Hand-over note, after the visit to an aerial filming firm

The firm films buildings and sites from the air and sometimes lifts other instruments. It wants a folding six-rotor camera drone with retracting legs and a three-axis gimbal. We expect to sell 300 a year at a middle price.

**Loads**
- An action camera of 59 x 41 x 21 mm, 30 mm deep over the lens, 75 g.
- Up to 4 kg of other payload. Their instruments clamp to two parallel round rails, 10 mm in diameter and 120 mm apart.
- Flying mass without that payload: 3.7 kg, with packs and camera.

**Camera movement**
- Pan without end, roll 45° each way, tilt from straight down to 30° up.
- A live picture on the ground.

**Flight**
- At least 12 minutes with the camera alone, and 5 minutes with 4 kg.
- Their chargers serve 22.2 V packs.
- Dry weather only.

**Size**
- No more than 1,200 mm across in flight, propellers included.
- One person folds it by hand, without tools and with the propellers on, to a footprint of 1,200 x 400 mm for the van's shelf.

**Landing**
- The legs must lift at least 200 mm in flight, so that the camera can look out sideways under them.
- On the ground it stands with the power off, and the level camera clears the ground by at least 75 mm.
- It must survive a level landing at 3 g with the full payload.

**Safety**
- A person beside the craft must be able to stop the rotors from being started.

**Design reasoning**

## What the brief asks of the structure

I allow 4.25 kg for the craft, above its target, so that the loads are safe. With 4 kg of payload it weighs 8.25 x 9.81 = 81 N.

- Hover with payload: 81 / 6 = 13.5 N a rotor.
- Landing at 3 g: 81 x 3 / 2 = 121 N on each leg.
- Full thrust: 22 N at each motor.

## Six rotors on a 1,200 mm shelf

| Choice | Taken | Alternative, and why it loses |
|---|---|---|
| Propeller | 340 mm, shafts 365 mm from the centre: 25 mm between tips, 1,070 mm across | 380 mm with the same gap needs 1,190 mm, and the arm's free length beyond its catch grows from 259 to 299 mm, which bends 1.5 times as far |
| Stowing | Two side arms fixed, four fold 60° beside them | Fixed arms leave 632 mm between front and rear shafts alone. Plug-in arms need three 18 A contacts each |
| Flight pack | On a deck above the hub | Below the hub, pack, pad and deck would leave instruments 86 - 54 = 32 mm over the payload rails |
| Leg drive | Crank and link past centre | A servo on the leg's pivot would face 121 N x 0.123 m = 14.9 N m in a landing, and stalls at 3.2 N m |

Folded, the arms lie parallel, 43.3 mm apart. The motor trays are 42 mm wide and pass with 1.3 mm to spare as drawn. Play at a folded catch grows 315 / 71 = 4.4 times at the motor, so 0.3 mm there closes the gap. The play of pivots, catches and clamps has to be added up before release, and the trays cut back where they could touch.

## Hub and arms

Two 2 mm plates stand 24 mm apart, with the arm roots, catches and four of the six speed controllers between them. The other two lie on shelves below. The arms are 16 x 14 mm tubes. Full thrust bends one at its catch with 22 x 259 = 5.7 N m, or 34 MPa.

Each folding arm turns on a post 50 mm from the centre and snaps into a C clip when open, and into another when folded. The rotor's peak torque pulls at the clip with 0.42 / 0.056 = 7.5 N. I estimate that the clip holds 50 N, which has to be tested.

I take glass-epoxy laminate for plates and tubes. Carbon would be lighter and would roughly halve the flex at a motor. Glass costs less, insulates beside the power leads and lets radio through. The price is mass and softer arms.

## Legs that lock without power

The leg pivots 276.5 mm from its skid and stands 26.5° from upright. A landing pushes 14.9 N m / 32.8 mm = 455 N up the links. The crank hangs plumb and the links lean 14° outward, so this force turns the crank by 455 x sin 14° x 28 mm = 3.1 N m toward its stop. The crank's tail takes that on the aluminium gear block, and the servo takes none.

The crank runs in acetal bushes in both cheeks. Its 5 mm journal sees about 270 N over 5.1 mm, or 11 MPa.

The leg tube is 15 x 11 mm. At its upper bolt hole the moment is 121 x sin 26.5° x 232 mm = 12.5 N m, which gives 77 MPa on the section less the hole, and up to about three times that, 231 MPa, at the hole's edge. The skid is 10 x 6 mm. With the load at its two tips it sees 60.5 x 147 / 85 = 105 MPa, and with all of it on one tip 209 MPa. A 10 x 8 mm tube would reach 307 MPa there and could break. The laminate's handbook strength is about 300 MPa.

## A camera that turns without end

Pan carries roll, and roll carries tilt. Each axis has a hollow direct-drive motor on two ball bearings. Geared servos would add backlash to the picture. A 12-way slip ring in the pan shaft passes supply, video and commands.

Lugs on the motor shrouds stop roll and tilt 2° beyond their ranges. Four silicone balls carry the gimbal, and two pins with wide washers catch it if they tear.

## Torque on each axis

| Axis | Needs | Has |
|---|---|---|
| Rotor | 0.26 N m in a loaded hover, 0.42 at 22 N | 0.27 steady, 0.42 peak |
| Leg retract | 0.45 N m at the leg for 2 g; 0.65 at the crank in mid-travel | 1.1 steady, 3.2 stall |
| Gimbal roll | 0.15 kg x 9.81 x 1 mm off balance = 0.0015 N m | 0.03 steady |

## Pieces and how 300 sets a year are made

| Pieces | Material | Process, and what it asks |
|---|---|---|
| Plates, decks, cheeks, links | G10 laminate, 2 mm | Routed: flat, with inside corners for the cutter |
| Arms, legs, skids, rails | G10 tube | Sawn, drilled where bolted or pinned |
| Motor mounts, tube clamps, cranks, leg sockets, hangers, bars | Aluminium 6061-T6 | Milled: few set-ups, open pockets |
| Gimbal housing and shrouds, mast fittings, propeller adapters | Aluminium 6061-T6 | Turned, then drilled; stops and notches milled |
| Gimbal arms, cradle, mount covers | Aluminium 5052-H32 | Laser-cut with one bend each |
| Propellers, arm sockets, skid tees | PA6-GF30 | Moulded; the blades' trailing edge is 0.8 mm |
| Arm clips | Acetal | Moulded, for jaws that spring |
| Board cases, aerial posts | PA12 | Printed from powder, without tools |
| Skid sleeves and rings | Foam, EPDM | Foamed in a mould; die-cut |

Motors, servos, speed controllers, packs, radios, slip ring and dampers are bought.

## Power and leads

The 6 Ah flight pack feeds a distribution board through a 100 A fuse and a 150 A connector. Six 30 A controllers each draw about 18 A at full thrust. Three phase leads run inside each arm tube and leave a folding arm beside its pivot.

The servos have their own regulator and fuse, so a jammed leg leaves the flight board running. A second regulator of the same type, with its own fuse, feeds gimbal and video sender, because a 7.4 V pack for them wouldn't suit the firm's chargers. A switch on the upper plate stops all rotor pulses, and pulling the main connector cuts their power.

## Building and servicing it

1. Build arms, legs and gimbal as units.
2. Screw posts, distribution board, hangers and legs to the lower plate, then tie on the controllers.
3. Lay in the arms and close the hub with the upper plate.
4. Add flight controller, deck and mast.
5. Push the payload rails through their grommets and the gimbal's cross bars.
6. Fit camera and flight pack, and the propellers last.

A leg unit comes off with four screws from inside the hub, so the upper plate and the side arm above them have to come off first. A propeller comes off with two.

## Check against the brief

| Target | Verdict |
|---|---|
| 4 kg on 10 mm rails, 120 mm apart | Missed: the rails fit, but thrust is 132 / 81 = 1.6 times the weight, too little in gusts; lift to be tested |
| 3.7 kg without payload | Missed: about 4.12 kg, estimated. I see no cheap way to save 0.42 kg, so I ask the buyer below |
| Pan, roll and tilt ranges | Met: endless, ±45°, 90° down and 30° up |
| Live picture | Sender fitted; range to be tested |
| Action camera, 75 g | Met: cradle and lens clamp are drawn for 59 x 41 x 21 mm and 21 + 9 = 30 mm over the lens; roll needs 0.0015 of its motor's 0.03 N m |
| 12 and 5 minutes | To be tested: 80% of 6 Ah gives 15.4 minutes at 18.7 A and 5.7 at 50.7 A, with 0.7 A for the gimbal's supply. Heavier motors will shorten both |
| 22.2 V packs | Met: the 22.2 V flight pack feeds everything but the camera, which has its own battery; the gimbal is fed through a regulator |
| 1,200 mm in flight | Met: 1,070 mm |
| 1,200 x 400 mm folded by hand | Met: 1,070 x 330 mm, propellers turned along the arms |
| Legs lift 200 mm | Met: 235 mm under the skid sleeves |
| Stands without power | Met: the crank rests past centre |
| Camera clear by 75 mm | Met: 86 mm under the cradle |
| 3 g level landing | Leg and skid hold by the sums above; drop test to be done |
| Rotor stop | Met: switch and connector |
| Dry weather | Met: the motors are open for cooling and have no seals |
| Middle price | Not costed: bought pieces, moulds and machining have to be priced for 300 sets a year before release |

Weak spots, and what must change:

- Four kilograms is a load for calm air. With 2.5 kg the thrust is twice the weight. Gusts ask for that with 4 kg too: motors and propellers must give at least 2 x 81 / 6 = 27 N each, plus a third of any weight added, and hover with torque to spare, which adds mass and current. The motors may grow taller but not wider, or the folded trays collide.
- A loaded hover uses 0.26 of the motor's 0.27 N m.
- A folding arm's motor rises an estimated 11 mm at full thrust, and the arm's first mode is near 14 Hz. With 27 N the rise is 11 x 27 / 22 = 13.5 mm, and heavier motors lower the mode: the attitude loops must be tuned below the new one.
- A leg's whole 121 N on one skid tip gives 121 x 147 / 85 = 209 MPa. That needs a drop test on one tip, which strains the leg's pivot too: its 5 mm post has to be worked out for that load first.
- Full throttle draws 112 A through a 100 A fuse and takes the motors to their peak torque, so it is for seconds only. If the fuse opens in flight the craft falls, so fuse, leads, connector and pack must be sized for the new motors' full current.
- With the gimbal fitted, a deep payload has to hang behind its sweep. The flight pack is too light to balance 4 kg there, so the gimbal must come off for that load.

To the buyer: the model that follows doesn't have the stronger motors and propellers yet, nor the supply for them. They hold up its release. Would you accept about 4.12 kg, plus what the stronger motors add?

design.py (build123d, millimetres) builds the pieces and their assembly, and ends with product, the parts list, where each made piece names the folder of its shop programs. Its other words: bodies: what moves as one, the first standing still; joins: how the copies of a body hold; joints: a tree, each at 0 in the pose drawn; stops: copies that meet at the end of a range; loops: pins that close a linkage; cables: drawn only; order: each copy with the way it comes from, and how far; show: about six seconds of the product at work; bends: pressed aside as the other moves; carries: the load of its use; yearly: how many are made in a year; spec: the ratings, loads, sizes and flows of such a product; drives: what moves each axis; tools: tool points with their payload; balances: it walks, flies, swims or balances. Part 1 of 4:

FILE: design.py
"""Folding camera hexacopter, 730 mm between opposite shafts, with retracting legs and a three-axis gimbal."""

import math
from functools import cache

from build123d import *


# ---------------------------------------------------------------- sizes
CLEAR = {2: 2.2, 2.5: 2.7, 3: 3.2}  # clearance drills
PITCH = {2: 0.4, 2.5: 0.45, 3: 0.5}  # ISO coarse threads
TOP_THREAD, SIDE_THREAD, PIN_THREAD, COVER_THREAD = 8, 7.5, 5.5, 6  # depths of blind threads
FLAT_WASHER = (7, 0.5)  # ISO 7089 M3
SPACER_D = 6  # plain M3 spacers
PLATE = 2
CORNER = 2  # least inside radius of routed and milled outlines
LEAD_IN, HOLE_LEAD = 0.5, 0.3  # chamfers at the mouth of a tube's seat, and of a small hole
TUBE_WALL = 1

# hub
ARM_Z, GAP = 325, 24  # arm plane over the floor; room between the centre plates
FLOOR_Z, ROOF_Z = ARM_Z - GAP / 2, ARM_Z + GAP / 2
UNDER_Z, TOP_Z = FLOOR_Z - PLATE, ROOF_Z + PLATE
HUB_QUARTER = [(112, 25), (105, 35), (103, 52), (87, 68), (88, 79), (83, 86), (32, 114), (22, 112), (16, 105)]
LOWER_SIDE_WINDOW = [(64, 24), (84, 24), (84, 37), (64, 37)]
UPPER_SIDE_WINDOW = [(55, 19), (76, 19), (76, 31), (55, 31)]
WINDOW_CORNER = 5.5  # wide, where the front and rear arms bend the plates
RIM_WINDOW = [(73, 46), (86, 46), (86, 54), (76, 64), (73, 62)]
LOWER_END_WINDOW = [(-5, 79), (5, 79), (13, 96), (-13, 96)]
UPPER_END_WINDOWS = [(-13, 38), (13, 38), (17, 72), (-17, 72)], [(-10, -48), (10, -48), (10, -38), (-10, -38)]
CENTRE_HOLE = 24
POST_D = 5  # posts between the plates

# arms
REACH, ARM_D = 365, 16
ARM_ANGLES = (0, 60, 120, 180, 240, 300)
FRONT_ARMS = (240, 300)
FOLD_SENSE = {60: -1, 120: 1, 240: -1, 300: 1}  # each folds toward the nearer side arm
FOLD, PIVOT_R = 60, 50
PIVOT_X, PIVOT_Y = PIVOT_R * math.cos(math.radians(FOLD)), PIVOT_R * math.sin(math.radians(FOLD))
CLAMP_X, CLAMP_T, CLAMP_W, CLAMP_BOLT, CLAMP_SPLIT = (41, 107), 6, 30, 11.5, 0.4
SIDE_TUBE_START = 37
CLIP_OPEN_R, CLIP_FOLDED_X = 106, 96
CLIP_T, CLIP_POSTS, CLIP_BACK = 16, (13, 22), 26.8
CLIP_SEAT, CLIP_THROAT, CLIP_JAW, CLIP_WALL, CLIP_PLAY = 15.8, 14.8, 3, 1.1, 0.45
CLIP_ROOT = (8.2, 1.5)  # where a jaw leaves the body, and the radius there
SOCKET_D, SOCKET_SEAT, SOCKET_END, SOCKET_PIN_X = 20, 14, 42, 24
SOCKET_BOSS, SOCKET_WINDOW = 9.5, (6, 16, 12)
SOCKET_PIN, TUBE_PIN_HOLE = (2, 4), 2.2  # clocks a tube by one wall, and ends flush with its bore
SOCKET_H, SOCKET_PIVOT, CLIP_HOLE = GAP - 0.1, POST_D + 0.05, POST_D + 0.1
BOND = 0.1  # play of a bonded seat
DRAFT = 1

# motor mount, about the motor's axis on the tube's centre line
MOUNT_HALF = [(-68, 13.5), (-36, 13.5), (-19, 21), (17, 21), (27, 14)]
MOUNT_START, MOUNT_END = MOUNT_HALF[0][0], MOUNT_HALF[-1][0]
MOUNT_LOW, MOUNT_TOP, MOUNT_FLOOR = -5, 7, 2.5
MOUNT_POCKET = [(-27, 14), (-18.5, 19), (16.5, 19), (23, 14.3)]
POCKET_CORNER = 3.5
MOUNT_RIDGE_W, MOUNT_RIDGE_Z, MOUNT_RIDGE_END, MOUNT_SEAT = 16.4, 10, -30, -34
MOUNT_SLIT, MOUNT_SLIT_END, MOUNT_SLIT_ROOT, SLIT_CUTTER = 3, -56, 3, 32
MOUNT_BOLT = (-63, 10.8)
MOUNT_WINDOW = (-55, 18, 6)
MOUNT_BORE, MOUNT_KEY = ARM_D + 0.1, -40  # the tip of a screw at the key's place clocks the mount on its tube
MOUNT_WIRE_SLOT, MOUNT_SLOT_FLOOR, MOUNT_VENT = (-24, 24, 8), -1, 12
COVER_T, COVER_W, COVER_SCREWS = 0.8, 24, (8, 1.5)
COVER_START, COVER_EARS, COVER_RELIEF = -35, (-31.5, 11.7), 0.6

# rotor motor: outrunner 3512, four M3 on a 25 mm circle
MOTOR_D, MOTOR_H, MOTOR_BASE_H, MOTOR_BOLTS = 41.5, 27, 4, 25
STATOR_D, STATOR_H, STATOR_Z, STATOR_BORE, SLOTS, POLES = 35, 12, 8, 12, 12, 14
TOOTH_W, AIR_GAP, MAGNET_T, MAGNET_GAP = 2.8, 0.4, 1.1, 1.6
BELL_SEAM = MOTOR_H - 6  # where the aluminium cap meets the steel flux ring
BELL_WALL, BELL_LAP = 1.2, 1.5  # the cap's rim, and the ring's spigot in it
SHAFT_D, BEARING_D, BEARING_H, BEARING_TOP = 4, 9, 4, 21  # bearings 684
ADAPTER_D, ADAPTER_H, ADAPTER_FOOT, ADAPTER_NOTCH = 18, 9, 4, 5.2
PROP_SCREWS = 12  # propeller face: 4 mm pilot and two M3, 12 mm apart
PROP_HUB_D, PROP_HUB_H, WASHER_D, WASHER_T = 20, 5, 19, 1.5
BLADE = [  # radius, chord, blade angle, thickness: 340 mm across, 140 mm pitch
    (3, 16, 0, 4.4), (10, 16, 0, 4.4), (15, 17, 7, 4.3), (22, 21, 18, 3.8), (32, 28, 24, 3.1), (46, 32, 24, 2.6), (60, 31, 20.5, 2.4),
    (85, 28, 15, 2.1), (110, 24, 11.5, 1.8), (135, 19.5, 9.5, 1.6), (155, 14.5, 8, 1.45), (165, 10, 8, 1.35), (170, 5, 7.5, 1.3)]
BLADE_LEAD = 0.42  # share of the chord ahead of the blade's axis
BLADE_TAIL = 0.8  # the trailing edge is the least wall that fills
BLADE_CAMBER, CAMBER_RUN = 0.045, (10, 40)  # share of the chord, and the radii between which it sets in
AEROFOIL = [(0.01, 0.28), (0.04, 0.54), (0.1, 0.78), (0.2, 0.96), (0.3, 1), (0.5, 0.88), (0.7, 0.61), (0.85, 0.34), (1, 0)]  # NACA four-digit: shares of chord and of thickness
BLADE_STACK = 0.65  # share of the chord ahead of the stacking line, which keeps the blade's mass near the hub's plane
BLADE_Z, BLADE_CONE = 2.5, 6  # stacking line over the hub's seat; how far the tips rise
PROP_ANGLES = {0: 100, 60: -20, 120: 20, 180: 80, 240: -29, 300: 29}

# retract unit, about the leg's pivot: x outward, z up
SLEEVE_D, SLEEVE_L, SKID_D, SKID_L, SKID_RING = 21, 78, 10, 326, (19, 2)
SLEEVE_RIBS, SLEEVE_GROOVE = 7, (1.5, 0.7)  # radius and depth of the grooves between the ribs
SKID_BORE, SKID_CAP = 6, 13  # thick enough for a landing on one tip
LEG_D, LEG_L, SPLAY, TOE, LEG_SWING = 15, 276.5, 26.5, 5, 61
LEG_BORE = 11
HIP_X, HIP_Z = 60, SLEEVE_D / 2 + LEG_L * math.cos(math.radians(SPLAY))
GEAR_TOP = UNDER_Z - HIP_Z
LINK, LINK_LEAN = 31, 14  # the link leans outward from its lug
CRANK, CRANK_TAIL = 28, (21, 6)  # legs down, the crank hangs plumb, past centre by the link's lean
LUG = (37, 11.5)  # link pin on the leg socket: along the leg, outward
LEG_SOCKET_W, LEG_SOCKET_T, LEG_SOCKET_L, LEG_SEAT, LEG_BOLT, LUG_R = 19, 18.5, 50, 14, 44.5, 4.5
LEG_WINDOW = (22, 14, 7)
PIN_D, PIN_L, RUN = 5, 19, 0.04  # link pins, and the play that comes off them
BUSH_D, BUSH_L, CHEEK_BUSH_L, BUSH_FLANGE = 7, 6, 2.5, (11, 2.6)  # in the leg socket, and in a cheek
BARREL_D, BARREL_BUSH_D, BARREL_FLANGE, END_PLAY = 18, 20, (23, 1.5), 0.15  # the crank's front journal and its bush
CRANK_HUB, CRANK_T, CRANK_STUB, JOURNAL_END = 21, 4, 8, 14.5
HORN_D, HORN_BOSS, HORN_SCREWS, LINK_W, LINK_EYE = 18, (6, 2), 13, 5.5, 8.5
BLOCK_START, BLOCK_H, BLOCK_TOP_SCREWS, BLOCK_SIDE_SCREWS = -12, 8, ((-7.5, 26), 7), (-1, 19)
CHEEK = [(30, GEAR_TOP), (BLOCK_START, GEAR_TOP), (BLOCK_START, 2), (-6, -7.5), (6, -7.5), (8, 3), (4, 16), (4, 24)]
SERVO_CHEEK, PIVOT_CHEEK = [(11.5, 24), (15, 15.5), (74, 15.5), (74, 44.5), (44, 44.5)], [(24, 24), (28, 21), (43, 21), (43, 38)]
SERVO_CASE, SERVO_NOSE, SERVO_EARS, SERVO_HOLES, SERVO_HOLE = (40.4, 20), 10.1, (54.5, 2.5), (49.5, 10), 4.4  # standard servo
SERVO_UP, SERVO_DOWN, SPLINE_D, SPLINE_TOP, HORN_TOP = 10, 26.7, 5.9, 15.4, 16.5
SERVO_STANDOFF = 15
TEE_D, TEE_H, TEE_SEAT, TEE_BOLT, TEE_CROSS, TEE_BOSS, TEE_SPAN = 19, 33, 8, 21, (14, 28), 7, 20
TEE_CORE = (11, 3.5)  # cored out under the leg: diameter, floor

# payload rails and gimbal hanger
RAIL_D, RAIL_X, RAIL_Z, RAIL_L = 10, 60, 220, 160
HANGER_Y, HANGER_T, HANGER_EYE, HANGER_SCREWS = 52, 6, 20, (-14, -2)
HANGER_H = UNDER_Z - RAIL_Z
HANGER = [(-19, HANGER_H), (-19, 78), (-12.5, 56), (-12.5, 18), (-7, 0), (5, 5), (-7, 22), (-7, 56), (3, 78), (3, HANGER_H)]
HANGER_WINDOW = [(-14, 77), (-9.3, 61), (-2, 77)]
GROMMET = (14, 16.5, 2)  # hole, flange, flange thickness
BAR_Y, BAR_T, BAR_H, BAR_EYE, BAR_SLIT, BAR_EAR, BAR_BOLT = (-62, -21), 6, 6, 18, 2, (43.5, -4.5), 47.5
GIMBAL_RAIL_X, GIMBAL_RAIL_DROP, GIMBAL_RAIL_Y, RAIL_EYE = 28, 8, (-110, -10), 16
STRUT_T, STRUT_Y, STRUT_BAND, STRUT_FOOT, STRUT_SCREW, STRUT_BOSS = 5, 20.5, 11, (-23, -7, 4.5), -19.5, (7, 10.5)

# gimbal
PAN_Y, CAMERA_Y, CAMERA_Z = -50, -61.5, 114
DAMPER_PLATE, DAMPER_SPOTS, DAMPER_GAP, DAMPER_NECK, FLOAT_Z = (75, 50), (62, 34), 12, 6, 173
SWAY, CATCH_X, CATCH_H, CATCH_WASHER = 2.5, 29, 20, (15, 1)  # room to float; two pins catch the gimbal if a damper tears
FIXED_Z = FLOAT_Z + PLATE + DAMPER_GAP
STRUT_H = RAIL_Z - GIMBAL_RAIL_DROP - FIXED_Z - PLATE
GM_D, GM_H, GM_BORE, GM_BASE_BOLTS, GM_BELL_BOLTS, GM_WALL = 28, 18, 7, 20, 13, 3  # hollow gimbal motor 2208, three M2 each side
GM_LEAD, LEAD_HOLE, CABLE_HOLE = (-10, 0), 3, 6  # where its phase leads leave the base; holes for sleeved leads
SHROUD_D, SHROUD_BORE, SHROUD_FLOOR, SHROUD_RIM = 32, 29.5, 2, 19
SHROUD_GROOVES, SHROUD_GROOVE = (6, 12), (1, 0.4)
ROLL_RANGE, TILT_RANGE, OVERRUN = (-45, 45), (-90, 30), 2  # the stops stand so far beyond each range
PAN_MAGNET, PAN_CHIP, PAN_CHIP_GAP = (25, 4.5, 20), 3, 0.8  # the ring sits in the floating plate, flush with its top
PAN_SENSOR_R = (PAN_MAGNET[0] + PAN_CHIP) / 2 + PAN_CHIP_GAP
HOUSING_H, HOUSING_FLANGE, HOUSING_BOLTS = 22, (43, 2), 38
PAN_HUB_D, PAN_HUB_H, ARM_T, ARM_W = 19, 8, 3, 19
PAN_FACE_Z = FLOAT_Z + PLATE + HOUSING_H - SHROUD_FLOOR - GM_H
ROLL_FACE_Y, TILT_FACE_X = CAMERA_Y + 36, -16
BACK_Y = ROLL_FACE_Y + GM_H + SHROUD_FLOOR  # inner face of the pan arm's upright
CAMERA, CAMERA_X, LENS_D, LENS_L = (59, 21, 41), -10, 22, 9  # action camera; with the tilt motor it balances about the roll axis
LENS_AT = (CAMERA_X + 45, 6.5)
VIDEO_PLUG, VIDEO_PORT, VIDEO_X, SENSOR_X = (14, 8, 5), (11, 3, 4), 21, 2  # behind the camera
CRADLE_T, CRADLE_W, CLAMP_RING, CLAMP_REACH, CLAMP_LUG = 2, 24, 29, 23.5, 6.5
CLAMP_SLOT = (-22, 8, 3.6)
GIMBAL_BOARD, GIMBAL_BOARD_HOLES, GIMBAL_BOARD_SPACER, GIMBAL_LID_H = 36, 29, 3, 6.8

# packs, mast and electronics
BATTERY, BATTERY_Y, STRAP_Y, STRAP_W, STRAP_T = (62, 138, 48), 4, 55, 15, 1.2
STANDOFF_AF, STANDOFF_H, STUD_L, DECK_L, PAD = 5.5, 25, 6, 136, (54, 4)
DECK_Z = TOP_Z + STANDOFF_H
AERIAL_POST = (8, 11)
AERIAL_GUIDE, AERIAL_BORE, AERIAL_REACH = (4.4, 10), 1.6, 50  # the aerial's last 31 mm stand beyond the plate's rim
MAST_AT, MAST_D, MAST_L = (56, -48), 4, 135
FOOT_D, FOOT_H, FOOT_FLANGE, FOOT_SEAT, FOOT_SCREW = 13, 40, (18, 2), 20, 26
HEAD_D, HEAD_TOP_D, HEAD_H, HEAD_SEAT, HEAD_SCREW = 10, 20, 14, 9, 4
PUCK_D, PUCK_H, PUCK_SEAM = 53, 13, 6
PUCK_Z = TOP_Z + FOOT_SEAT + MAST_L - HEAD_SEAT + HEAD_H
BOARD_T = 1.6
PDB_SIZE, PDB_CUT, PDB_HOLES, PDB_SPACER = 58, 10, 30.5, 3  # 30.5 mm stack pattern
PDB_BATTERY = [(6.5, 0), (-6.5, 0)]  # solder holes, plus and minus
PDB_BRANCHES = {0: [(24.5, 14), (24.5, 8)], 60: [(10, 24.5), (3.5, 24.5)], 120: [(-10, 24.5), (-3.5, 24.5)],
                180: [(-24.5, 14), (-24.5, 8)], 240: [(-10, -24.5), (-3.5, -24.5)], 300: [(10, -24.5), (3.5, -24.5)]}
PDB_MODULE, PDB_REGULATOR = ([(side * 24.5, -13), (side * 24.5, -8)] for side in (-1, 1))
PDB_GIMBAL = [(3, 5), (-3, 5)]  # under the board, over the lower plate's centre hole
FC_BOARD, FC_HOLES, FC_CASE, FC_WALL, FC_TRAY_H, FC_LID_H, FC_FOAM = 50, 43, 55, 1.6, 6, 9, 3
FC_PLUGS = {"front motor": 7.1, "servo": 14.2, "side motor": 14, "rear motor": 4, "receiver": -12.5, "switch": 12.5, "usb": 4.5, "gps": -7, "lamp": -15.5,
            "supply": 5.5, "telemetry": -4, "programming": -13.5}  # along the board's edges
BAROMETER_AT, BAROMETER_FOAM = (6.5, -7), (7, 7)  # side and height of the foam over it
GIMBAL_PLUGS = {"slip ring": 3.6, "roll": -7, "tilt": 4, "pan sensor": -4, "sensor": 3.5, "camera": -4}
ESC, ESC_AT, TIE = (34, 18, 7), (73, 20.5), (2.5, 1)  # between the plates: along the arm, beside it
SHELF, SHELF_DROP, SHELF_ESC = [(91.5, 18), (102, 18), (112, 30), (132, 30), (132, 58), (91.5, 58)], 20, (113, 44)
SHELF_Z = UNDER_Z - SHELF_DROP
RECEIVER, RECEIVER_AT = (34, 36, 17), (-68, 52)
POWER_MODULE, POWER_MODULE_AT = (42, 24, 9), (-72, 0)
REGULATOR, REGULATOR_Y, GIMBAL_REGULATOR_Y = (20, 30, 9), -61, -36  # one on the upper plate feeds the servos alone, one under the lower plate feeds gimbal and video sender
SENDER, SENDER_AT = (32, 22, 6), (-62, -75)  # under the lower plate
SMA, SMA_X, VIDEO_AERIAL = (6.35, 0.706, 6), -9, (9, 32)  # SMA thread 1/4-36: diameter, pitch, length
CONTACT_GRIP = 0.04  # what the sprung contacts of a plug give
XT30, XT30_Z = (5.5, 10.2, 12), 256  # the gimbal's supply, on the front left hanger
SWITCH, SWITCH_AT = (8, 8, 6), (46, 72)
FUSE = (12, 9, 41)  # on the rear end of the flight battery
SUPPLY, SUPPLY_Y, SUPPLY_LUG = (26, 16, 12), 74, (18.5, 9, 2.5)  # main connector; reach, width and thickness of its lugs

UP = (Align.CENTER, Align.CENTER, Align.MIN)
DOWN = (Align.CENTER, Align.CENTER, Align.MAX)
X, Y, Z = Vector(1, 0, 0), Vector(0, 1, 0), Vector(0, 0, 1)


# ---------------------------------------------------------------- worked-out places
def polar(r, angle):
    return r * math.cos(math.radians(angle)), r * math.sin(math.radians(angle))


def turned(point, angle):
    x, y = polar(1, angle)
    return point[0] * x - point[1] * y, point[0] * y + point[1] * x


def ring(d, count, first=0):
    return [polar(d / 2, first + 360 * k / count) for k in range(count)]


def four(x, y):
    return [(x, y), (-x, y), (-x, -y), (x, -y)]


def both_sides(half):
    """An outline that is symmetric about x, from its +y half."""
    return [(x, -y) for x, y in half] + half[::-1]


def crank_swing():
    """How far the servo turns the crank inward, from plumb, to raise the leg."""
    dx, dz = (a - b for a, b in zip(turned(LUG_PIN, LEG_SWING), SERVO_AT))
    span = math.hypot(dx, dz)
    return round(math.degrees(math.acos((CRANK**2 + span**2 - LINK**2) / (2 * CRANK * span)) - math.atan2(dx, -dz)))


LUG_PIN = turned(LUG, SPLAY - 90)
KNEE_PIN = tuple(a + b for a, b in zip(LUG_PIN, polar(LINK, 90 - LINK_LEAN)))
SERVO_AT = (KNEE_PIN[0], KNEE_PIN[1] + CRANK)
CRANK_SWING = crank_swing()
EAR_Y = GAP / 2 + PLATE + SERVO_STANDOFF + SERVO_EARS[1]  # the outer face of the servo's ears, before the leg's plane
HORN_Y = EAR_Y - HORN_TOP
CRANK_SHOULDERS = GAP / 2 - BARREL_FLANGE[1] - END_PLAY, BUSH_FLANGE[1] + END_PLAY - GAP / 2
BLOCK_X = (BLOCK_START, SERVO_AT[0] - CRANK_TAIL[1] / 2)  # its outer end stops the crank's tail
SERVO_MIDDLE = SERVO_NOSE - SERVO_CASE[0] / 2
SERVO_SPOTS = [(SERVO_MIDDLE + x, y) for x, y in four(SERVO_HOLES[0] / 2, SERVO_HOLES[1] / 2)]
EAR_SPOTS = [(SERVO_AT[0] - x, SERVO_AT[1] + z) for x, z in SERVO_SPOTS]
BLOCK_SPOTS = [(x, side * BLOCK_TOP_SCREWS[1]) for x in BLOCK_TOP_SCREWS[0] for side in (1, -1)]
PIVOT_SPOTS = four(PIVOT_X, PIVOT_Y)
OPEN_CLIP_SPOTS = [spot for u in CLIP_POSTS for spot in four(*turned((CLIP_OPEN_R, u), FOLD))]
FOLDED_CLIP_SPOTS = [spot for u in CLIP_POSTS for spot in four(CLIP_FOLDED_X, PIVOT_Y - u)]
CLAMP_SPOTS = [spot for x in CLAMP_X for spot in four(x, CLAMP_BOLT)]
GEAR_SPOTS = [(side * (HIP_X + x), y) for side in (1, -1) for x, y in (turned(spot, TOE) for spot in BLOCK_SPOTS)]
HANGER_SPOTS = [spot for x in HANGER_SCREWS for spot in four(RAIL_X + x, HANGER_Y)]
PDB_SPOTS = four(PDB_HOLES / 2, PDB_HOLES / 2)
TIE_REACH = (ESC[1] + TIE[1]) / 2
TIE_SPOTS = [spot for side in (1, -1) for spot in four(*turned((ESC_AT[0], ESC_AT[1] + side * TIE_REACH), FOLD))]
SHELF_SPOTS = [(CLIP_FOLDED_X, PIVOT_Y - u) for u in CLIP_POSTS]
BAR_SEATS = [(side * x, y) for x, y in ((RAIL_X, 0), (GIMBAL_RAIL_X, -GIMBAL_RAIL_DROP)) for side in (1, -1)]
STRUT_SPOTS = four(GIMBAL_RAIL_X + STRUT_SCREW, STRUT_Y)
MOTOR_SPOTS = ring(MOTOR_BOLTS, 4, 45)
GM_BASE_SPOTS, GM_BELL_SPOTS, HOUSING_SPOTS = ring(GM_BASE_BOLTS, 3), ring(GM_BELL_BOLTS, 3), ring(HOUSING_BOLTS, 4, 45)
GIMBAL_BOARD_SPOTS = four(GIMBAL_BOARD_HOLES / 2, GIMBAL_BOARD_HOLES / 2)
FC_SPOTS = four(FC_HOLES / 2, FC_HOLES / 2)
SUPPLY_SPOTS = [(side * SUPPLY_LUG[0], SUPPLY_Y + SUPPLY[1] / 2 + 4) for side in (1, -1)]
CATCH_SPOTS = [(CATCH_X, 0), (-CATCH_X, 0)]
SIDE_TUBE_L = REACH + MOUNT_SEAT - SIDE_TUBE_START
FOLD_TUBE_L = REACH + MOUNT_SEAT - PIVOT_R - SOCKET_SEAT
LEG_TUBE_L = LEG_L - LEG_SEAT - TEE_SEAT
PAN_ARM_TOP = PAN_FACE_Z - PAN_HUB_H
CRADLE_BACK = CAMERA[1] / 2 + CRADLE_T
SMA_FOOT = SENDER[2] + 1.6
GUIDE_AT = (AERIAL_POST[0] / 2, AERIAL_POST[1] - AERIAL_GUIDE[0] / 2)


# ---------------------------------------------------------------- features that several pieces share
def holes(spots, d):
    """Round holes in the sketch that is being drawn."""
    with Locations(*spots):
        Circle(d / 2, mode=Mode.SUBTRACT)


def drilled(d, depth):
    Cylinder(d / 2, depth, align=DOWN, mode=Mode.SUBTRACT)


def led_in(d, lead=LEAD_IN):
    """The chamfer at a hole's mouth."""
    Cone(d / 2, d / 2 + lead, lead, align=DOWN, mode=Mode.SUBTRACT)


def tapped(d, depth):
    """A blind thread, with the tap drill three pitches deeper."""
    drilled(d, depth)
    drilled(d - PITCH[d], depth + 3 * PITCH[d])


def rounded(points, radius=CORNER):
    with BuildSketch(mode=Mode.PRIVATE) as outline:
        with BuildLine():
            Polyline(*points, close=True)
        make_face()
        fillet(outline.vertices(), radius)
    return outline.sketch


def corners(sketch):
    """The sharp corners on the outline of the sketch that is being drawn."""
    edges = sketch.faces()[0].outer_wire().edges()
    ends = [(edge @ t, edge % t) for edge in edges for t in (0, 1)]
    kinked = lambda v: (ways := [way for at, way in ends if (at - v.center()).length < 1e-4]) and ways[0].cross(ways[-1]).length > 0.05
    return [v for v in sketch.vertices() if kinked(v)]


def flat(outline, thickness=PLATE):
    with BuildPart() as piece:
        extrude(outline, amount=thickness / 2, both=True)
    return piece.part


def lathed(profile):
    """A round piece from its half section, (radius, z)."""
    with BuildPart(mode=Mode.PRIVATE) as piece:
        with BuildSketch(Plane.XZ):
            with BuildLine():
                Polyline(*profile, close=True)
            make_face()
        revolve(axis=Axis.Z)
    return piece.part


def tube(d, length, bore=None, cross=(), keyed=()):
    """A length of tube along z, with cross holes (place, diameter) along x, and holes (place, diameter, side) in one wall."""
    with BuildPart() as piece:
        with BuildSketch():
            Circle(d / 2)
            Circle((bore or d - 2 * TUBE_WALL) / 2, mode=Mode.SUBTRACT)
        extrude(amount=length)
        for z, hole in cross:
            with Locations(Plane.YZ.shift_origin((0, 0, z))):
                Hole(hole / 2)
        for z, hole, side in keyed:
            with Locations(Plane((0, 0, z), Y, -side * X)):
                drilled(hole, d)
    return piece.part


def angle_piece(base, flange, width, t, inner):
    """Sheet with one square bend of radius t: the base lies on z = 0, the flange rises with its inner face at x = inner."""
    with BuildPart() as piece:
        extrude(base, amount=t)
        with BuildSketch(Plane.XZ):
            with Locations((inner - t, 2 * t)):
                Circle(2 * t)
                Circle(t, mode=Mode.SUBTRACT)
                Rectangle(2 * t, 2 * t, align=(Align.MIN, Align.MAX), mode=Mode.INTERSECT)
        extrude(amount=width / 2, both=True)
        extrude(Plane((inner + t, 0, 0), Z, -X) * flange, amount=t)
    return piece.part


def strip(start, end, width):
    with Locations(((start + end) / 2, 0)):
        Rectangle(abs(end - start), width)


# ---------------------------------------------------------------- hub
def centre_plate(side_windows, end_windows, screws):
    left = [(-x, y) for x, y in HUB_QUARTER[::-1]]
    with BuildSketch() as plate:
        add(rounded([(x, y) for x, y in HUB_QUARTER + left] + [(-x, -y) for x, y in HUB_QUARTER + left], 3))
        for sx, sy in four(1, 1):
            for window, radius in side_windows:
                add(rounded([(sx * x, sy * y) for x, y in window][:: sx * sy], radius), mode=Mode.SUBTRACT)
        for window in end_windows:
            add(rounded(window), mode=Mode.SUBTRACT)
        holes([(0, 0)], CENTRE_HOLE)
        holes(PIVOT_SPOTS + OPEN_CLIP_SPOTS + FOLDED_CLIP_SPOTS + CLAMP_SPOTS + screws, CLEAR[3])
    return flat(plate.sketch)


def make_lower_plate():
    ends = LOWER_END_WINDOW, [(-x, -y) for x, y in LOWER_END_WINDOW]
    return centre_plate([(LOWER_SIDE_WINDOW, WINDOW_CORNER), (RIM_WINDOW, CORNER)], ends, GEAR_SPOTS + HANGER_SPOTS + PDB_SPOTS + TIE_SPOTS)


def make_upper_plate():
    return centre_plate([(UPPER_SIDE_WINDOW, WINDOW_CORNER), (RIM_WINDOW, CORNER)], UPPER_END_WINDOWS, [MAST_AT] + SUPPLY_SPOTS)


def make_battery_deck():
    with BuildSketch() as deck:
        Rectangle(BATTERY[0], DECK_L)
        with Locations(*four(BATTERY[0] / 2, STRAP_Y)):
            RectangleRounded(8, STRAP_W + 4, CORNER, mode=Mode.SUBTRACT)  # the straps lie in these
        fillet(corners(deck), 1)
        with GridLocations(0, 40, 1, 3):
            RectangleRounded(26, 28, 5, mode=Mode.SUBTRACT)
        holes(PIVOT_SPOTS, CLEAR[3])
    return flat(deck.sketch)


def make_battery_pad():
    with BuildSketch() as pad:
        RectangleRounded(PAD[0], DECK_L - 4, 4)
        holes(PIVOT_SPOTS, 9)  # round the deck's screw heads
    return flat(pad.sketch, PAD[1])


def make_controller_shelf():
    with BuildSketch() as shelf:
        add(rounded(SHELF, 3))
        holes(SHELF_SPOTS + [(SHELF_ESC[0], SHELF_ESC[1] + side * TIE_REACH) for side in (1, -1)], CLEAR[3])
    return flat(shelf.sketch)


def make_aerial_post():
    """Screwed down through its middle; the guide at its side aims an aerial along x."""
    with BuildPart() as post:
        Cylinder(AERIAL_POST[0] / 2, AERIAL_POST[1], align=UP)
        chamfer(post.edges().group_by(Axis.Z)[-1], 0.4)
        with Locations(Plane((0, *GUIDE_AT), Y, X)):
            Cylinder(AERIAL_GUIDE[0] / 2, AERIAL_GUIDE[1])
            Hole(AERIAL_BORE / 2)
        Hole(CLEAR[3] / 2 + 0.1)
    return post.part


def make_tube_clamp():
    """One half, about the tube's axis z; its back is at +y."""
    with BuildPart() as clamp:
        with BuildSketch():
            with Locations((0, CLAMP_SPLIT / 2)):
                Rectangle(CLAMP_W, (GAP - CLAMP_SPLIT) / 2, align=(Align.CENTER, Align.MIN))
            Circle(ARM_D / 2, mode=Mode.SUBTRACT)
        extrude(amount=CLAMP_T / 2, both=True)
        fillet(clamp.edges().filter_by(Axis.Z).group_by(Axis.Y)[-1], 1)
        with Locations(Plane.XZ):
            with Locations((CLAMP_BOLT, 0), (-CLAMP_BOLT, 0)):
                Hole(CLEAR[3] / 2)
            Hole(SOCKET_PIN[0] / 2)
    return clamp.part


def make_arm_clip():
    """C clip about the tube's axis z, whose seat grips the tube. Each jaw has a lead-in lip, a round root, and a pad that meets the plate before the jaw is overstrained."""
    seat, throat, back, crown = CLIP_SEAT / 2, CLIP_THROAT / 2, CLIP_SEAT / 2 + CLIP_JAW, GAP / 2 - CLIP_PLAY
    barb, (root, radius) = -math.sqrt(seat**2 - throat**2), CLIP_ROOT
    lip = [(barb, throat), (barb - 3, throat + 1.7), (barb - 2.4, throat + 2.7), (-1.2, crown), (0.6, crown), polar(back, 80)]
    lower_lip = [(x, -y) for x, y in lip]
    with BuildSketch() as cells:  # cored out between two ribs
        with Locations(((root + CLIP_BACK) / 2, 0)):
            with GridLocations(0, (GAP - CLIP_WALL) / 3, 1, 3):
                Rectangle(CLIP_BACK - root - 2 * CLIP_WALL, (GAP - 4 * CLIP_WALL) / 3)
        Circle(back, mode=Mode.SUBTRACT)
        fillet(cells.vertices(), 1)
    with BuildPart() as clip:
        with BuildSketch() as section:
            with BuildLine():
                Polyline(*lip)
                ThreePointArc(lip[-1], (back, 0), lower_lip[-1])
                Polyline(*lower_lip)
                ThreePointArc(lower_lip[0], (seat, 0), lip[0])
            make_face()
            strip(root, CLIP_BACK, GAP)
            fillet(section.vertices().filter_by_position(Axis.X, root - 0.1, root + 0.1).filter_by_position(Axis.Y, -back, back), radius)
            add(cells.sketch, mode=Mode.SUBTRACT)
        extrude(amount=CLIP_T / 2, dir=Z)
        grip = clip.faces().filter_by(GeomType.CYLINDER).sort_by(SortBy.AREA)[-1]
        draft(clip.faces() - clip.faces().filter_by(Plane.XY) - [grip], Plane.XY, DRAFT * 0.6)
        mirror(about=Plane.XY)
        with Locations(*[Plane((u, side * GAP / 2, 0), X, side * Y) for u in CLIP_POSTS for side in (1, -1)]):
            drilled(CLIP_HOLE, GAP / 2)
            led_in(CLIP_HOLE, HOLE_LEAD)
    return clip.part


def socket_moulding():
    """Root of a folding arm: the pivot is z, the tube leaves along x, the motor leads through the side window."""
    start, end, height = SOCKET_WINDOW
    with BuildPart() as socket:
        with BuildSketch():
            Polygon((0, 0), (SOCKET_END, 0), (SOCKET_END, SOCKET_D / 2), (SOCKET_SEAT - 2, SOCKET_D / 2), (2, 7), (0, 3), align=None)
        revolve(axis=Axis.X)
        Cylinder(SOCKET_BOSS / 2, SOCKET_H)
        with BuildSketch(Plane.XZ):
            with Locations(((start + end) / 2, 0)):
                RectangleRounded(end - start, height, 3)
        extrude(amount=SOCKET_D / 2 + 1, both=True, taper=-DRAFT, mode=Mode.SUBTRACT)
        with Locations(Plane.YZ.offset(SOCKET_END)):
            drilled(ARM_D + BOND, SOCKET_END - SOCKET_SEAT)
            led_in(ARM_D + BOND)
    return socket.part


def make_pivot_socket():
    with BuildPart() as socket:
        add(socket_moulding())
        Hole(SOCKET_PIVOT / 2)
        with Locations(Plane.XY.reverse().offset(SOCKET_H / 2)):
            led_in(SOCKET_PIVOT, HOLE_LEAD)
        with Locations((SOCKET_PIN_X, 0, SOCKET_D)):
            drilled(SOCKET_PIN[0], SOCKET_D)
    return socket.part


def arm_holes(length, pin, side):
    """The holes that clock an arm's tube: one for the pin at its root, and one underneath for the mount's screw."""
    return [(pin, TUBE_PIN_HOLE, side), (length + MOUNT_KEY - MOUNT_SEAT, CLEAR[2.5], -1)]


SIDE_TUBE_HOLES, FOLD_TUBE_HOLES = arm_holes(SIDE_TUBE_L, CLAMP_X[0] - SIDE_TUBE_START, -1), arm_holes(FOLD_TUBE_L, SOCKET_PIN_X - SOCKET_SEAT, 1)


def make_side_tube():
    return tube(ARM_D, SIDE_TUBE_L, keyed=SIDE_TUBE_HOLES)


def make_folding_tube():
    return tube(ARM_D, FOLD_TUBE_L, keyed=FOLD_TUBE_HOLES)


# ---------------------------------------------------------------- arm tip
def mount_outline():
    with BuildSketch(mode=Mode.PRIVATE) as outline:
        Polygon(*both_sides(MOUNT_HALF), align=None)
        fillet(outline.vertices().group_by(Axis.X)[1], 10)
        fillet(corners(outline), 3)
    return outline.sketch


def make_motor_mount():
    """A tray for the motor behind a slit sleeve, which two screws draw shut on the tube."""
    with BuildPart() as mount:
        with BuildSketch(Plane.XY.offset(MOUNT_LOW)):
            add(mount_outline())
        extrude(amount=MOUNT_TOP - MOUNT_LOW)
        with BuildSketch():
            with Locations(((MOUNT_START + MOUNT_RIDGE_END) / 2, 0)):
                RectangleRounded(MOUNT_RIDGE_END - MOUNT_START, MOUNT_RIDGE_W, CORNER)
        extrude(amount=MOUNT_RIDGE_Z, both=True)
        with BuildSketch(Plane.XY.offset(MOUNT_LOW)):
            add(rounded(both_sides(MOUNT_POCKET), POCKET_CORNER))
        extrude(amount=MOUNT_TOP - MOUNT_FLOOR - MOUNT_LOW, mode=Mode.SUBTRACT)
        with Locations(Plane.YZ.offset(MOUNT_START).reverse()):
            drilled(MOUNT_BORE, MOUNT_SEAT - MOUNT_START)
            led_in(MOUNT_BORE)
        with BuildSketch():
            with Locations((MOUNT_WINDOW[0], 0)):
                SlotOverall(*MOUNT_WINDOW[1:])
        extrude(amount=MOUNT_RIDGE_Z, mode=Mode.SUBTRACT)
        with Locations((MOUNT_KEY, 0)):
            drilled(2.5, MOUNT_RIDGE_Z)
        with BuildSketch():
            with Locations(*[(MOUNT_SLIT_END - SLIT_CUTTER / 2, side * (MOUNT_SLIT_ROOT + SLIT_CUTTER / 2)) for side in (1, -1)]):
                SlotCenterToCenter(SLIT_CUTTER, SLIT_CUTTER)
        extrude(amount=MOUNT_SLIT / 2, both=True, mode=Mode.SUBTRACT)
        with BuildSketch(Plane.XY.offset(MOUNT_SLOT_FLOOR)):
            with Locations((MOUNT_WIRE_SLOT[0], 0)):
                SlotOverall(*MOUNT_WIRE_SLOT[1:])
        extrude(amount=MOUNT_RIDGE_Z - MOUNT_SLOT_FLOOR, mode=Mode.SUBTRACT)
        with BuildSketch(Plane.XZ):
            with Locations((MOUNT_END, MOUNT_LOW)):
                RegularPolygon(COVER_RELIEF, 4)  # clears the cover's bend
        extrude(amount=MOUNT_HALF[2][1], both=True, mode=Mode.SUBTRACT)
        with Locations(*[Plane((x, y, MOUNT_LOW), X, -Z) for x, y in both_sides([COVER_EARS])]):
            tapped(2.5, COVER_THREAD)
        Hole(MOUNT_VENT / 2)
        with Locations(*MOTOR_SPOTS):
            Hole(CLEAR[3] / 2)
        with Locations(*both_sides([MOUNT_BOLT])):
            Hole(2.5 / 2)
            drilled(CLEAR[2.5], MOUNT_RIDGE_Z)
        with Locations(Plane.YZ.offset(MOUNT_END)):
            with Locations((COVER_SCREWS[0], COVER_SCREWS[1]), (-COVER_SCREWS[0], COVER_SCREWS[1])):
                drilled(2.5, MOUNT_END - MOUNT_POCKET[-1][0] + 0.1)
    return mount.part


def make_mount_cover():
    """Closes the tray from below: two ears beside the sleeve, and a flange on the mount's end."""
    screws, inset = COVER_SCREWS[1] - MOUNT_LOW + COVER_T, 0.5
    rim = [(COVER_START, MOUNT_HALF[1][1] + inset), *[(x, y - inset) for x, y in MOUNT_HALF[2:4]], (MOUNT_END - COVER_T - 1, MOUNT_HALF[4][1] + inset)]
    with BuildSketch() as base:
        add(rounded(both_sides(rim), 1.5))
        strip(0, MOUNT_END - COVER_T, COVER_W)
        with Locations((COVER_START, 0)):
            RectangleRounded(2 * (MOUNT_RIDGE_END - COVER_START + inset), MOUNT_RIDGE_W + inset, CORNER, mode=Mode.SUBTRACT)
        holes(both_sides([COVER_EARS]), CLEAR[2.5])
        with GridLocations(8, 0, 4, 1):
            SlotOverall(24, 3, rotation=90, mode=Mode.SUBTRACT)  # cooling slots
    with BuildSketch() as flange:
        strip(2 * COVER_T, screws + 4, COVER_W)
        fillet(flange.vertices().group_by(Axis.X)[-1], CORNER)
        holes(both_sides([(screws, COVER_SCREWS[0])]), CLEAR[2.5])
    return angle_piece(base.sketch, flange.sketch, COVER_W, COVER_T, MOUNT_END)


def make_prop_adapter():
    """Piloted on the motor shaft; two screws in the notches hold it to the bell, two threads take the propeller."""
    with BuildPart() as adapter:
        Cylinder(ADAPTER_D / 2, ADAPTER_H, align=UP)
        chamfer(adapter.edges().group_by(Axis.Z)[-1], 0.4)
        with BuildSketch(Plane.XY.offset(ADAPTER_FOOT)):
            with PolarLocations(PROP_SCREWS / 2 + 4, 2, 90):
                SlotCenterToCenter(8, ADAPTER_NOTCH)
        extrude(amount=ADAPTER_H, mode=Mode.SUBTRACT)
        Hole(SHAFT_D / 2)
        with Locations(*ring(PROP_SCREWS, 2)):
            Hole(3 / 2)
        with Locations(*ring(PROP_SCREWS, 2, 90)):
            Hole(CLEAR[2.5] / 2)
    return adapter.part


def make_prop_washer():
    with BuildSketch() as washer:
        Circle(WASHER_D / 2)
        holes([(0, 0)], SHAFT_D + 0.3)
        holes(ring(PROP_SCREWS, 2), CLEAR[3])
    return flat(washer.sketch, WASHER_T)


def blade_row(r):
    """Chord, blade angle and thickness at any radius, on a smooth curve through BLADE."""
    k = max(i for i in range(len(BLADE) - 1) if BLADE[i][0] <= r)
    rate = lambda i, n: (BLADE[i + 1][n] - BLADE[i][n]) / (BLADE[i + 1][0] - BLADE[i][0])

    def slope(i, n):
        before, after = rate(max(i - 1, 0), n), rate(min(i, len(BLADE) - 2), n)
        return 2 * before * after / (before + after) if before * after > 0 else 0

    h = BLADE[k + 1][0] - BLADE[k][0]
    t = (r - BLADE[k][0]) / h
    return [(1 + 2 * t) * (1 - t) ** 2 * BLADE[k][n] + t * (1 - t) ** 2 * h * slope(k, n) + t * t * (3 - 2 * t) * BLADE[k + 1][n] + t * t * (t - 1) * h * slope(k + 1, n) for n in (1, 2, 3)]


def camber_point(r, share, lift=0):
    """A point at that share of the chord behind the leading edge, lifted off the camber line."""
    chord, angle, _ = blade_row(r)
    width, height = polar(chord, angle)
    grown = min(max((r - CAMBER_RUN[0]) / (CAMBER_RUN[1] - CAMBER_RUN[0]), 0), 1)
    camber = BLADE_CAMBER * chord * grown**2 * (3 - 2 * grown)
    ahead, rise = width * (BLADE_LEAD - share), height * (BLADE_STACK - share) + 4 * camber * share * (1 - share)
    return Vector(r, ahead, BLADE_Z + BLADE_CONE * (r / BLADE[-1][0]) ** 2 + rise + lift)


def blade_section(r):
    """One curve from the trailing edge along the face, round the nose and over the back."""
    rows = [(share, -full, -1) for share, full in AEROFOIL[::-1]] + [(0, 0, 0)] + [(share, full, 1) for share, full in AEROFOIL]
    thick = blade_row(r)[2] - 0.3 * BLADE_TAIL
    points = [camber_point(r, share, (full * thick + side * share * BLADE_TAIL) / 2) for share, full, side in rows]
    skin = Edge.make_spline(points, parameters=[side * math.sqrt(share) for share, _, side in rows])
    return Face(Wire([skin, Edge.make_line(points[-1], points[0])]))


def make_propeller_ccw():
    """Two blades along x; it lifts when it turns anticlockwise, seen from above. Each one is balanced on its reamed pilot."""
    root, tip, steps = BLADE[0][0], BLADE[-1][0], 41
    with BuildPart() as prop:
        blade = loft([blade_section(root + (tip - root) * k / steps) for k in range(steps + 1)], mode=Mode.PRIVATE, clean=False)
        Cylinder(PROP_HUB_D / 2, PROP_HUB_H, align=UP, rotation=(0, 0, 90))
        with PolarLocations(0, 2):
            add(blade, clean=False)
        Hole(SHAFT_D / 2)
        with Locations(*ring(PROP_SCREWS, 2)):
            Hole(CLEAR[3] / 2)
    return prop.part


def make_propeller_cw():
    return mirror(make_propeller_ccw(), Plane.XZ)


# ---------------------------------------------------------------- retracting legs
def cheek_outline(outer):
    with BuildSketch(mode=Mode.PRIVATE) as cheek:
        add(rounded(CHEEK + outer, 3))
        holes([(0, 0)] + [(x, GEAR_TOP - BLOCK_H / 2) for x in BLOCK_SIDE_SCREWS], CLEAR[3])
    return cheek.sketch


def make_servo_cheek():
    """The front cheek holds the bush of the crank's barrel, and the servo on four standoffs."""
    with BuildSketch() as cheek:
        add(cheek_outline(SERVO_CHEEK))
        holes([SERVO_AT], BARREL_BUSH_D)
        holes(EAR_SPOTS, CLEAR[3])
    return flat(cheek.sketch)


def make_pivot_cheek():
    """The rear cheek holds the bush of the crank's journal."""
    with BuildSketch() as cheek:
        add(cheek_outline(PIVOT_CHEEK))
        holes([SERVO_AT], BUSH_D)
    return flat(cheek.sketch)


def make_gear_block():
    """Joins both cheeks to the lower plate; its top is z = 0."""
    with BuildPart() as block:
        with BuildSketch():
            with Locations((sum(BLOCK_X) / 2, 0)):
                RectangleRounded(BLOCK_X[1] - BLOCK_X[0], GAP, CORNER)
        extrude(amount=-BLOCK_H)
        with Locations(*BLOCK_SPOTS):
            Hole(3 / 2)
        for side in (1, -1):
            with Locations(*[Plane((x, side * GAP / 2, -BLOCK_H / 2), X, side * Y) for x in BLOCK_SIDE_SCREWS]):
                tapped(3, SIDE_THREAD)
    return block.part


def make_gear_crank():
    """Runs in a bush in each cheek, which bear a landing; the servo's horn is screwed to the barrel's end, and only turns it.
    The knee pin runs in the long boss. A standing leg presses the tail on the gear block."""
    reach, width = CRANK_TAIL
    barrel, journal = (BARREL_D - RUN) / 2, (POST_D - RUN) / 2
    front, rear = CRANK_SHOULDERS
    with BuildPart() as crank:
        with BuildSketch() as outline:
            add(hull_of((0, 0), CRANK_HUB / 2, (CRANK, 0), LUG_R))
            with Locations((-reach / 2, 0)):
                SlotOverall(reach, width)
            fillet(corners(outline), 6.5)
        extrude(amount=CRANK_T / 2, both=True)
        add(lathed([(0, 0), (CRANK_HUB / 2, 0), (CRANK_HUB / 2, front), (barrel, front), (barrel, HORN_Y - 0.3), (barrel - 0.3, HORN_Y), (0, HORN_Y)]))
        add(lathed([(0, -JOURNAL_END), (journal - 0.3, -JOURNAL_END), (journal, 0.3 - JOURNAL_END), (journal, rear), (CRANK_STUB / 2, rear), (CRANK_STUB / 2, 0), (0, 0)]))
        with Locations((CRANK, 0)):
            Cylinder(LUG_R, LEG_SOCKET_T)
            Hole(PIN_D / 2)
        with Locations((0, 0, HORN_Y)):
            drilled(*HORN_BOSS)
        with Locations(*ring(HORN_SCREWS, 2)):
            Hole(CLEAR[2.5] / 2)
    return crank.part


def hull_of(a, ra, b, rb):
    """Two circles and the tangents between them."""
    way = math.degrees(math.atan2(b[1] - a[1], b[0] - a[0]))
    side = math.degrees(math.acos((ra - rb) / math.dist(a, b)))
    on = lambda centre, r, angle: Vector(centre) + Vector(polar(r, way + angle))
    with BuildSketch(mode=Mode.PRIVATE) as hull:
        with BuildLine():
            ThreePointArc(on(a, ra, side), on(a, ra, 180), on(a, ra, -side))
            Line(on(a, ra, -side), on(b, rb, -side))
            ThreePointArc(on(b, rb, -side), on(b, rb, 0), on(b, rb, side))
            Line(on(b, rb, side), on(a, ra, side))
        make_face()
    return hull.sketch


def make_gear_link():
    with BuildSketch() as link:
        strip(0, LINK, LINK_W)
        with Locations((0, 0), (LINK, 0)):
            Circle(LINK_EYE / 2)
        fillet(corners(link), 3)
        holes([(0, 0), (LINK, 0)], CLEAR[3])
    return flat(link.sketch)


def make_link_pin():
    r, end = (PIN_D - RUN) / 2, PIN_L / 2
    with BuildPart() as pin:
        add(lathed([(0, -end), (r - 0.3, -end), (r, 0.3 - end), (r, end - 0.3), (r - 0.3, end), (0, end)]))
        with Locations(Plane.XY.offset(end), Plane.XY.reverse().offset(end)):
            tapped(3, PIN_THREAD)
    return pin.part


def make_leg_socket():
    """Pivot on z, the leg along x, the link's lug at +y."""
    half = LEG_SOCKET_W / 2
    with BuildPart() as socket:
        with BuildSketch() as outline:
            Circle(half)
            strip(0, LEG_SOCKET_L, LEG_SOCKET_W)
            with Locations((LUG[0] - LUG_R, 0)):
                Rectangle(LEG_SOCKET_L - LUG[0] + LUG_R, LUG[1] + LUG_R, align=Align.MIN)
            fillet(outline.vertices().group_by(Axis.Y)[-1].sort_by(Axis.X)[0], LUG_R - 1.2)
            fillet(outline.vertices().filter_by_position(Axis.X, LUG[0] - LUG_R - 0.1, LUG[0] - LUG_R + 0.1).sort_by(Axis.Y)[0], 3.1)
            with Locations((LEG_WINDOW[0], 0)):
                SlotOverall(*LEG_WINDOW[1:], mode=Mode.SUBTRACT)
            holes([(0, 0)], BUSH_D)
            holes([LUG], PIN_D)
        extrude(amount=LEG_SOCKET_T / 2, both=True)
        with Locations(Plane.YZ.offset(LEG_SOCKET_L)):
            drilled(LEG_D + BOND, LEG_SOCKET_L - LEG_SEAT)
            led_in(LEG_D + BOND)
        with Locations(Plane((LEG_BOLT, 0, 0), X, Y)):
            Hole(3 / 2)
            drilled(CLEAR[3], LEG_SOCKET_W)
    return socket.part


def bush(shaft, d, length, flange):
    """A push fit, so that the bore keeps its size; the flange is shut in between the cheek and what turns."""
    r, bore, (across, t) = (d - 0.01) / 2, (shaft + 0.05) / 2, flange
    return lathed([(bore, -length), (r - 0.3, -length), (r, 0.6 - length), (r, 0), (across / 2, 0), (across / 2, t), (bore, t)])


def make_pivot_bush():
    return bush(POST_D, BUSH_D, BUSH_L, BUSH_FLANGE)


def make_journal_bush():
    return bush(POST_D, BUSH_D, CHEEK_BUSH_L, BUSH_FLANGE)


def make_crank_bush():
    return bush(BARREL_D, BARREL_BUSH_D, CHEEK_BUSH_L, BARREL_FLANGE)


def make_leg_tube():
    return tube(LEG_D, LEG_TUBE_L, LEG_BORE, cross=[(LEG_BOLT - LEG_SEAT, CLEAR[3]), (LEG_TUBE_L + TEE_SEAT - TEE_BOLT, CLEAR[3])])


def make_skid_tee():
    """The skid is bonded in along y; the leg rises along z, and its bolt lies along x."""
    with BuildPart() as tee:
        add(lathed([(0, 0), (TEE_CROSS[0] / 2 - 0.5, 0), (TEE_D / 2, TEE_SEAT), (TEE_D / 2, TEE_H), (0, TEE_H)]))
        Cylinder(TEE_CROSS[0] / 2, TEE_CROSS[1], rotation=(90, 0, 0))
        with BuildSketch(Plane.YZ):
            with Locations((0, TEE_BOLT)):
                Circle(TEE_BOSS / 2)
        extrude(amount=TEE_SPAN / 2, both=True, taper=DRAFT)
        with Locations((0, 0, TEE_H)):
            drilled(LEG_D + BOND, TEE_H - TEE_SEAT)
            led_in(LEG_D + BOND)
            drilled(TEE_CORE[0], TEE_H - TEE_CORE[1])
        with Locations(Plane.XZ.offset(TEE_CROSS[1] / 2), Plane.XZ.reverse().offset(TEE_CROSS[1] / 2)):
            drilled(SKID_D + BOND, TEE_CROSS[1] / 2)
            led_in(SKID_D + BOND)
        with Locations(Plane.YZ):
            with Locations((0, TEE_BOLT)):
                Hole(CLEAR[3] / 2)
    return tee.part


def make_skid_tube():
    return tube(SKID_D, SKID_L, SKID_BORE)

def make_skid_sleeve():
    radius, depth = SLEEVE_GROOVE
    with BuildPart() as sleeve:
        with BuildSketch(Plane.XZ) as section:
            with Locations(((SKID_D - 1) / 2, 0)):
                Rectangle((SLEEVE_D - SKID_D + 1) / 2, SLEEVE_L, align=Align.MIN)
            fillet(section.vertices().group_by(Axis.X)[-1], (SLEEVE_D - SKID_RING[0]) / 2)
            holes([(SLEEVE_D / 2 + radius - depth, SLEEVE_L * k / SLEEVE_RIBS) for k in range(1, SLEEVE_RIBS)], 2 * radius)
        revolve(axis=Axis.Z)
    return sleeve.part


def make_skid_ring():
    """Stretched over the skid at each end of a sleeve, it keeps the sleeve in place."""
    with BuildSketch() as washer:
        Circle(SKID_RING[0] / 2)
        holes([(0, 0)], SKID_D - 0.5)
    return flat(washer.sketch, SKID_RING[1])


# ---------------------------------------------------------------- rails and hanger
def make_rail_hanger():
    with BuildPart() as hanger:
        with BuildSketch() as outline:
            Polygon(*HANGER, align=None)
            Circle(HANGER_EYE / 2)
            fillet(corners(outline), 2.5)
            add(rounded(HANGER_WINDOW, 2.1), mode=Mode.SUBTRACT)
            holes([(0, 0)], GROMMET[0])
        extrude(amount=HANGER_T / 2, both=True)
        with Locations(*[Plane((x, HANGER_H, 0), X, Y) for x in HANGER_SCREWS]):
            tapped(3, SIDE_THREAD)
    return hanger.part


def make_payload_rail():
    return tube(RAIL_D, RAIL_L)


def make_gimbal_rail():
    return tube(RAIL_D, GIMBAL_RAIL_Y[1] - GIMBAL_RAIL_Y[0])


def cross_bar_outline():
    top = BAR_EYE / 2
    with BuildSketch() as outline:
        with Locations((0, top - BAR_H / 2)):
            Rectangle(2 * RAIL_X, BAR_H)
        for side in (1, -1):
            with Locations((side * RAIL_X, 0)):
                Circle(top)
            with Locations((side * (RAIL_X + BAR_EAR[0]) / 2, (BAR_EAR[1] + top) / 2)):
                Rectangle(RAIL_X - BAR_EAR[0], top - BAR_EAR[1])
            with Locations((side * GIMBAL_RAIL_X, -GIMBAL_RAIL_DROP)):
                Circle(RAIL_EYE / 2)
                Rectangle(RAIL_EYE / 2, GIMBAL_RAIL_DROP + top, align=(Align.CENTER, Align.MIN))
        fillet(corners(outline), 1.6)
    return outline.sketch


def make_cross_bar():
    """Clamps on both payload rails by slit eyes; the gimbal rails are bonded in below."""
    top = BAR_EYE / 2
    with BuildPart() as bar:
        with BuildSketch():
            add(cross_bar_outline())
            holes(BAR_SEATS, RAIL_D + BOND)
            with Locations(*[(side * (RAIL_X + BAR_EAR[0] - 3) / 2, top - BAR_H - BAR_SLIT / 2) for side in (1, -1)]):
                Rectangle(RAIL_X - BAR_EAR[0] + 3, BAR_SLIT, mode=Mode.SUBTRACT)
        extrude(amount=BAR_T / 2, both=True)
        with Locations(*[Plane((x, y, face * BAR_T / 2), X, face * Z) for x, y in BAR_SEATS for face in (1, -1)]):
            led_in(RAIL_D + BOND)
        for side in (1, -1):
            with Locations(Plane((side * BAR_BOLT, top - BAR_H, 0), X, Y)):
                Hole(3 / 2)
                drilled(CLEAR[3], BAR_EYE)
    return bar.part


def make_gimbal_strut():
    """Hangs on a gimbal rail (z), locked by a set screw; its foot stands on the fixed damper plate."""
    toe, heel, height = STRUT_FOOT
    root = (heel - STRUT_BAND / 2 + 1, height - STRUT_H - 1)
    slant = math.degrees(math.atan2(root[1], root[0]))
    with BuildPart() as strut:
        with BuildSketch() as outline:
            Circle(RAIL_EYE / 2)
            Rectangle(*STRUT_BOSS, align=(Align.CENTER, Align.MIN))
            Rectangle(STRUT_H * 1.5, STRUT_BAND, rotation=slant, align=(Align.MIN, Align.CENTER))
            with Locations((toe, -STRUT_H)):
                Rectangle(heel - toe - 3, height, align=Align.MIN)
            with Locations((0, -STRUT_H)):
                Rectangle(4 * STRUT_H, STRUT_H, align=(Align.CENTER, Align.MAX), mode=Mode.SUBTRACT)
            fillet(corners(outline), 1.6)
            with Locations(polar(15, slant)):
                SlotOverall(13, 5, rotation=slant, mode=Mode.SUBTRACT)
            holes([(0, 0)], RAIL_D + 0.1)
        extrude(amount=STRUT_T / 2, both=True)
        with Locations(Plane((0, STRUT_BOSS[1], 0), X, Y)):
            drilled(3, STRUT_BOSS[1])
        with Locations(Plane((STRUT_SCREW, -STRUT_H, 0), X, -Y)):
            drilled(2.5, height + 0.5)
    return strut.part


# ---------------------------------------------------------------- gimbal
def damper_plate(opening, catch, screws, d):
    with BuildSketch() as plate:
        RectangleRounded(*DAMPER_PLATE, 6.5)
        holes([(0, 0)], opening)
        holes(CATCH_SPOTS, catch)
        holes(four(DAMPER_SPOTS[0] / 2, DAMPER_SPOTS[1] / 2), DAMPER_NECK)
        holes(screws, d)
    return flat(plate.sketch)


def make_fixed_plate():
    return damper_plate(SHROUD_D + 2 * SWAY, SPACER_D + 2 * SWAY, STRUT_SPOTS, CLEAR[2.5])


def make_floating_plate():
    return damper_plate(PAN_MAGNET[0] + BOND, CLEAR[3], HOUSING_SPOTS, CLEAR[2])


def motor_cup(profile, flange_screws=()):
    """A cup over a gimbal motor, its floor's outer face on z = 0."""
    with BuildPart() as cup:
        add(lathed(profile))
        with Locations(*GM_BASE_SPOTS):
            Hole(CLEAR[2] / 2)
        with Locations(GM_LEAD):
            Hole(LEAD_HOLE / 2)
        if flange_screws:
            with Locations(*flange_screws):
                Hole(2 / 2)
    return cup.part


def stop_lug(span, arm_w):
    """How far from the axis the chord lies that cuts a shroud's rim back, so that an arm of that width swings through the span."""
    bore = SHROUD_BORE / 2
    return round(-bore * math.cos(math.radians((span[1] - span[0]) / 2 + OVERRUN) + math.asin(arm_w / 2 / bore)), 1)


ROLL_STOP, TILT_STOP = (stop_lug(ROLL_RANGE, ARM_W), 90), (stop_lug(TILT_RANGE, CRADLE_W), -sum(TILT_RANGE) / 2)  # chord and direction


def shroud(stop, arm_t, grooves=()):
    """What stays of its rim beyond the chord stands beside the arm on the motor's bell, and stops it both ways."""
    r, bore, length, (chord, way), (width, depth) = SHROUD_D / 2, SHROUD_BORE / 2, SHROUD_FLOOR + GM_H + arm_t, stop, SHROUD_GROOVE
    rings = [corner for z in grooves for corner in ((r, z), (r - depth, z), (r - depth, z + width), (r, z + width))]
    with BuildPart() as cup:
        add(motor_cup([(GM_BORE / 2, 0), (r - 1, 0), (r, 1), *rings, (r, length), (bore, length), (bore, SHROUD_FLOOR), (GM_BORE / 2, SHROUD_FLOOR)]))
        with BuildSketch(Plane.XY.offset(SHROUD_RIM)):
            with Locations(polar(chord - SHROUD_D, way)):
                Rectangle(2 * SHROUD_D, 2 * SHROUD_D, rotation=way)
        extrude(amount=length - SHROUD_RIM, mode=Mode.SUBTRACT)
    return cup.part


def make_motor_shroud():
    return shroud(ROLL_STOP, ARM_T)


def make_tilt_shroud():
    return shroud(TILT_STOP, CRADLE_T, SHROUD_GROOVES)


def make_pan_housing():
    r, bore, (flange, t) = SHROUD_D / 2, SHROUD_BORE / 2, HOUSING_FLANGE
    profile = [(GM_BORE / 2, 0), (r - 1.5, 0), (r, 1.5), (r, HOUSING_H - t), (flange / 2, HOUSING_H - t), (flange / 2, HOUSING_H), (bore, HOUSING_H), (bore, SHROUD_FLOOR), (GM_BORE / 2, SHROUD_FLOOR)]
    return motor_cup(profile, HOUSING_SPOTS)


def make_pan_hub():
    r, bore = PAN_HUB_D / 2, CABLE_HOLE / 2
    with BuildPart() as hub:
        add(lathed([(bore, 0), (r, 0), (r, PAN_HUB_H - 0.4), (r - 0.4, PAN_HUB_H), (bore, PAN_HUB_H)]))
        with Locations(*GM_BELL_SPOTS):
            Hole(CLEAR[2] / 2)
    return hub.part


def bell_leg(inner):
    """The leg of a gimbal arm that is screwed to a motor's bell."""
    with BuildSketch() as leg:
        Circle(ARM_W / 2)
        strip(0, inner - ARM_T, ARM_W)
        holes([(0, 0)], CABLE_HOLE)
        holes(GM_BELL_SPOTS, CLEAR[2])
    return leg.sketch
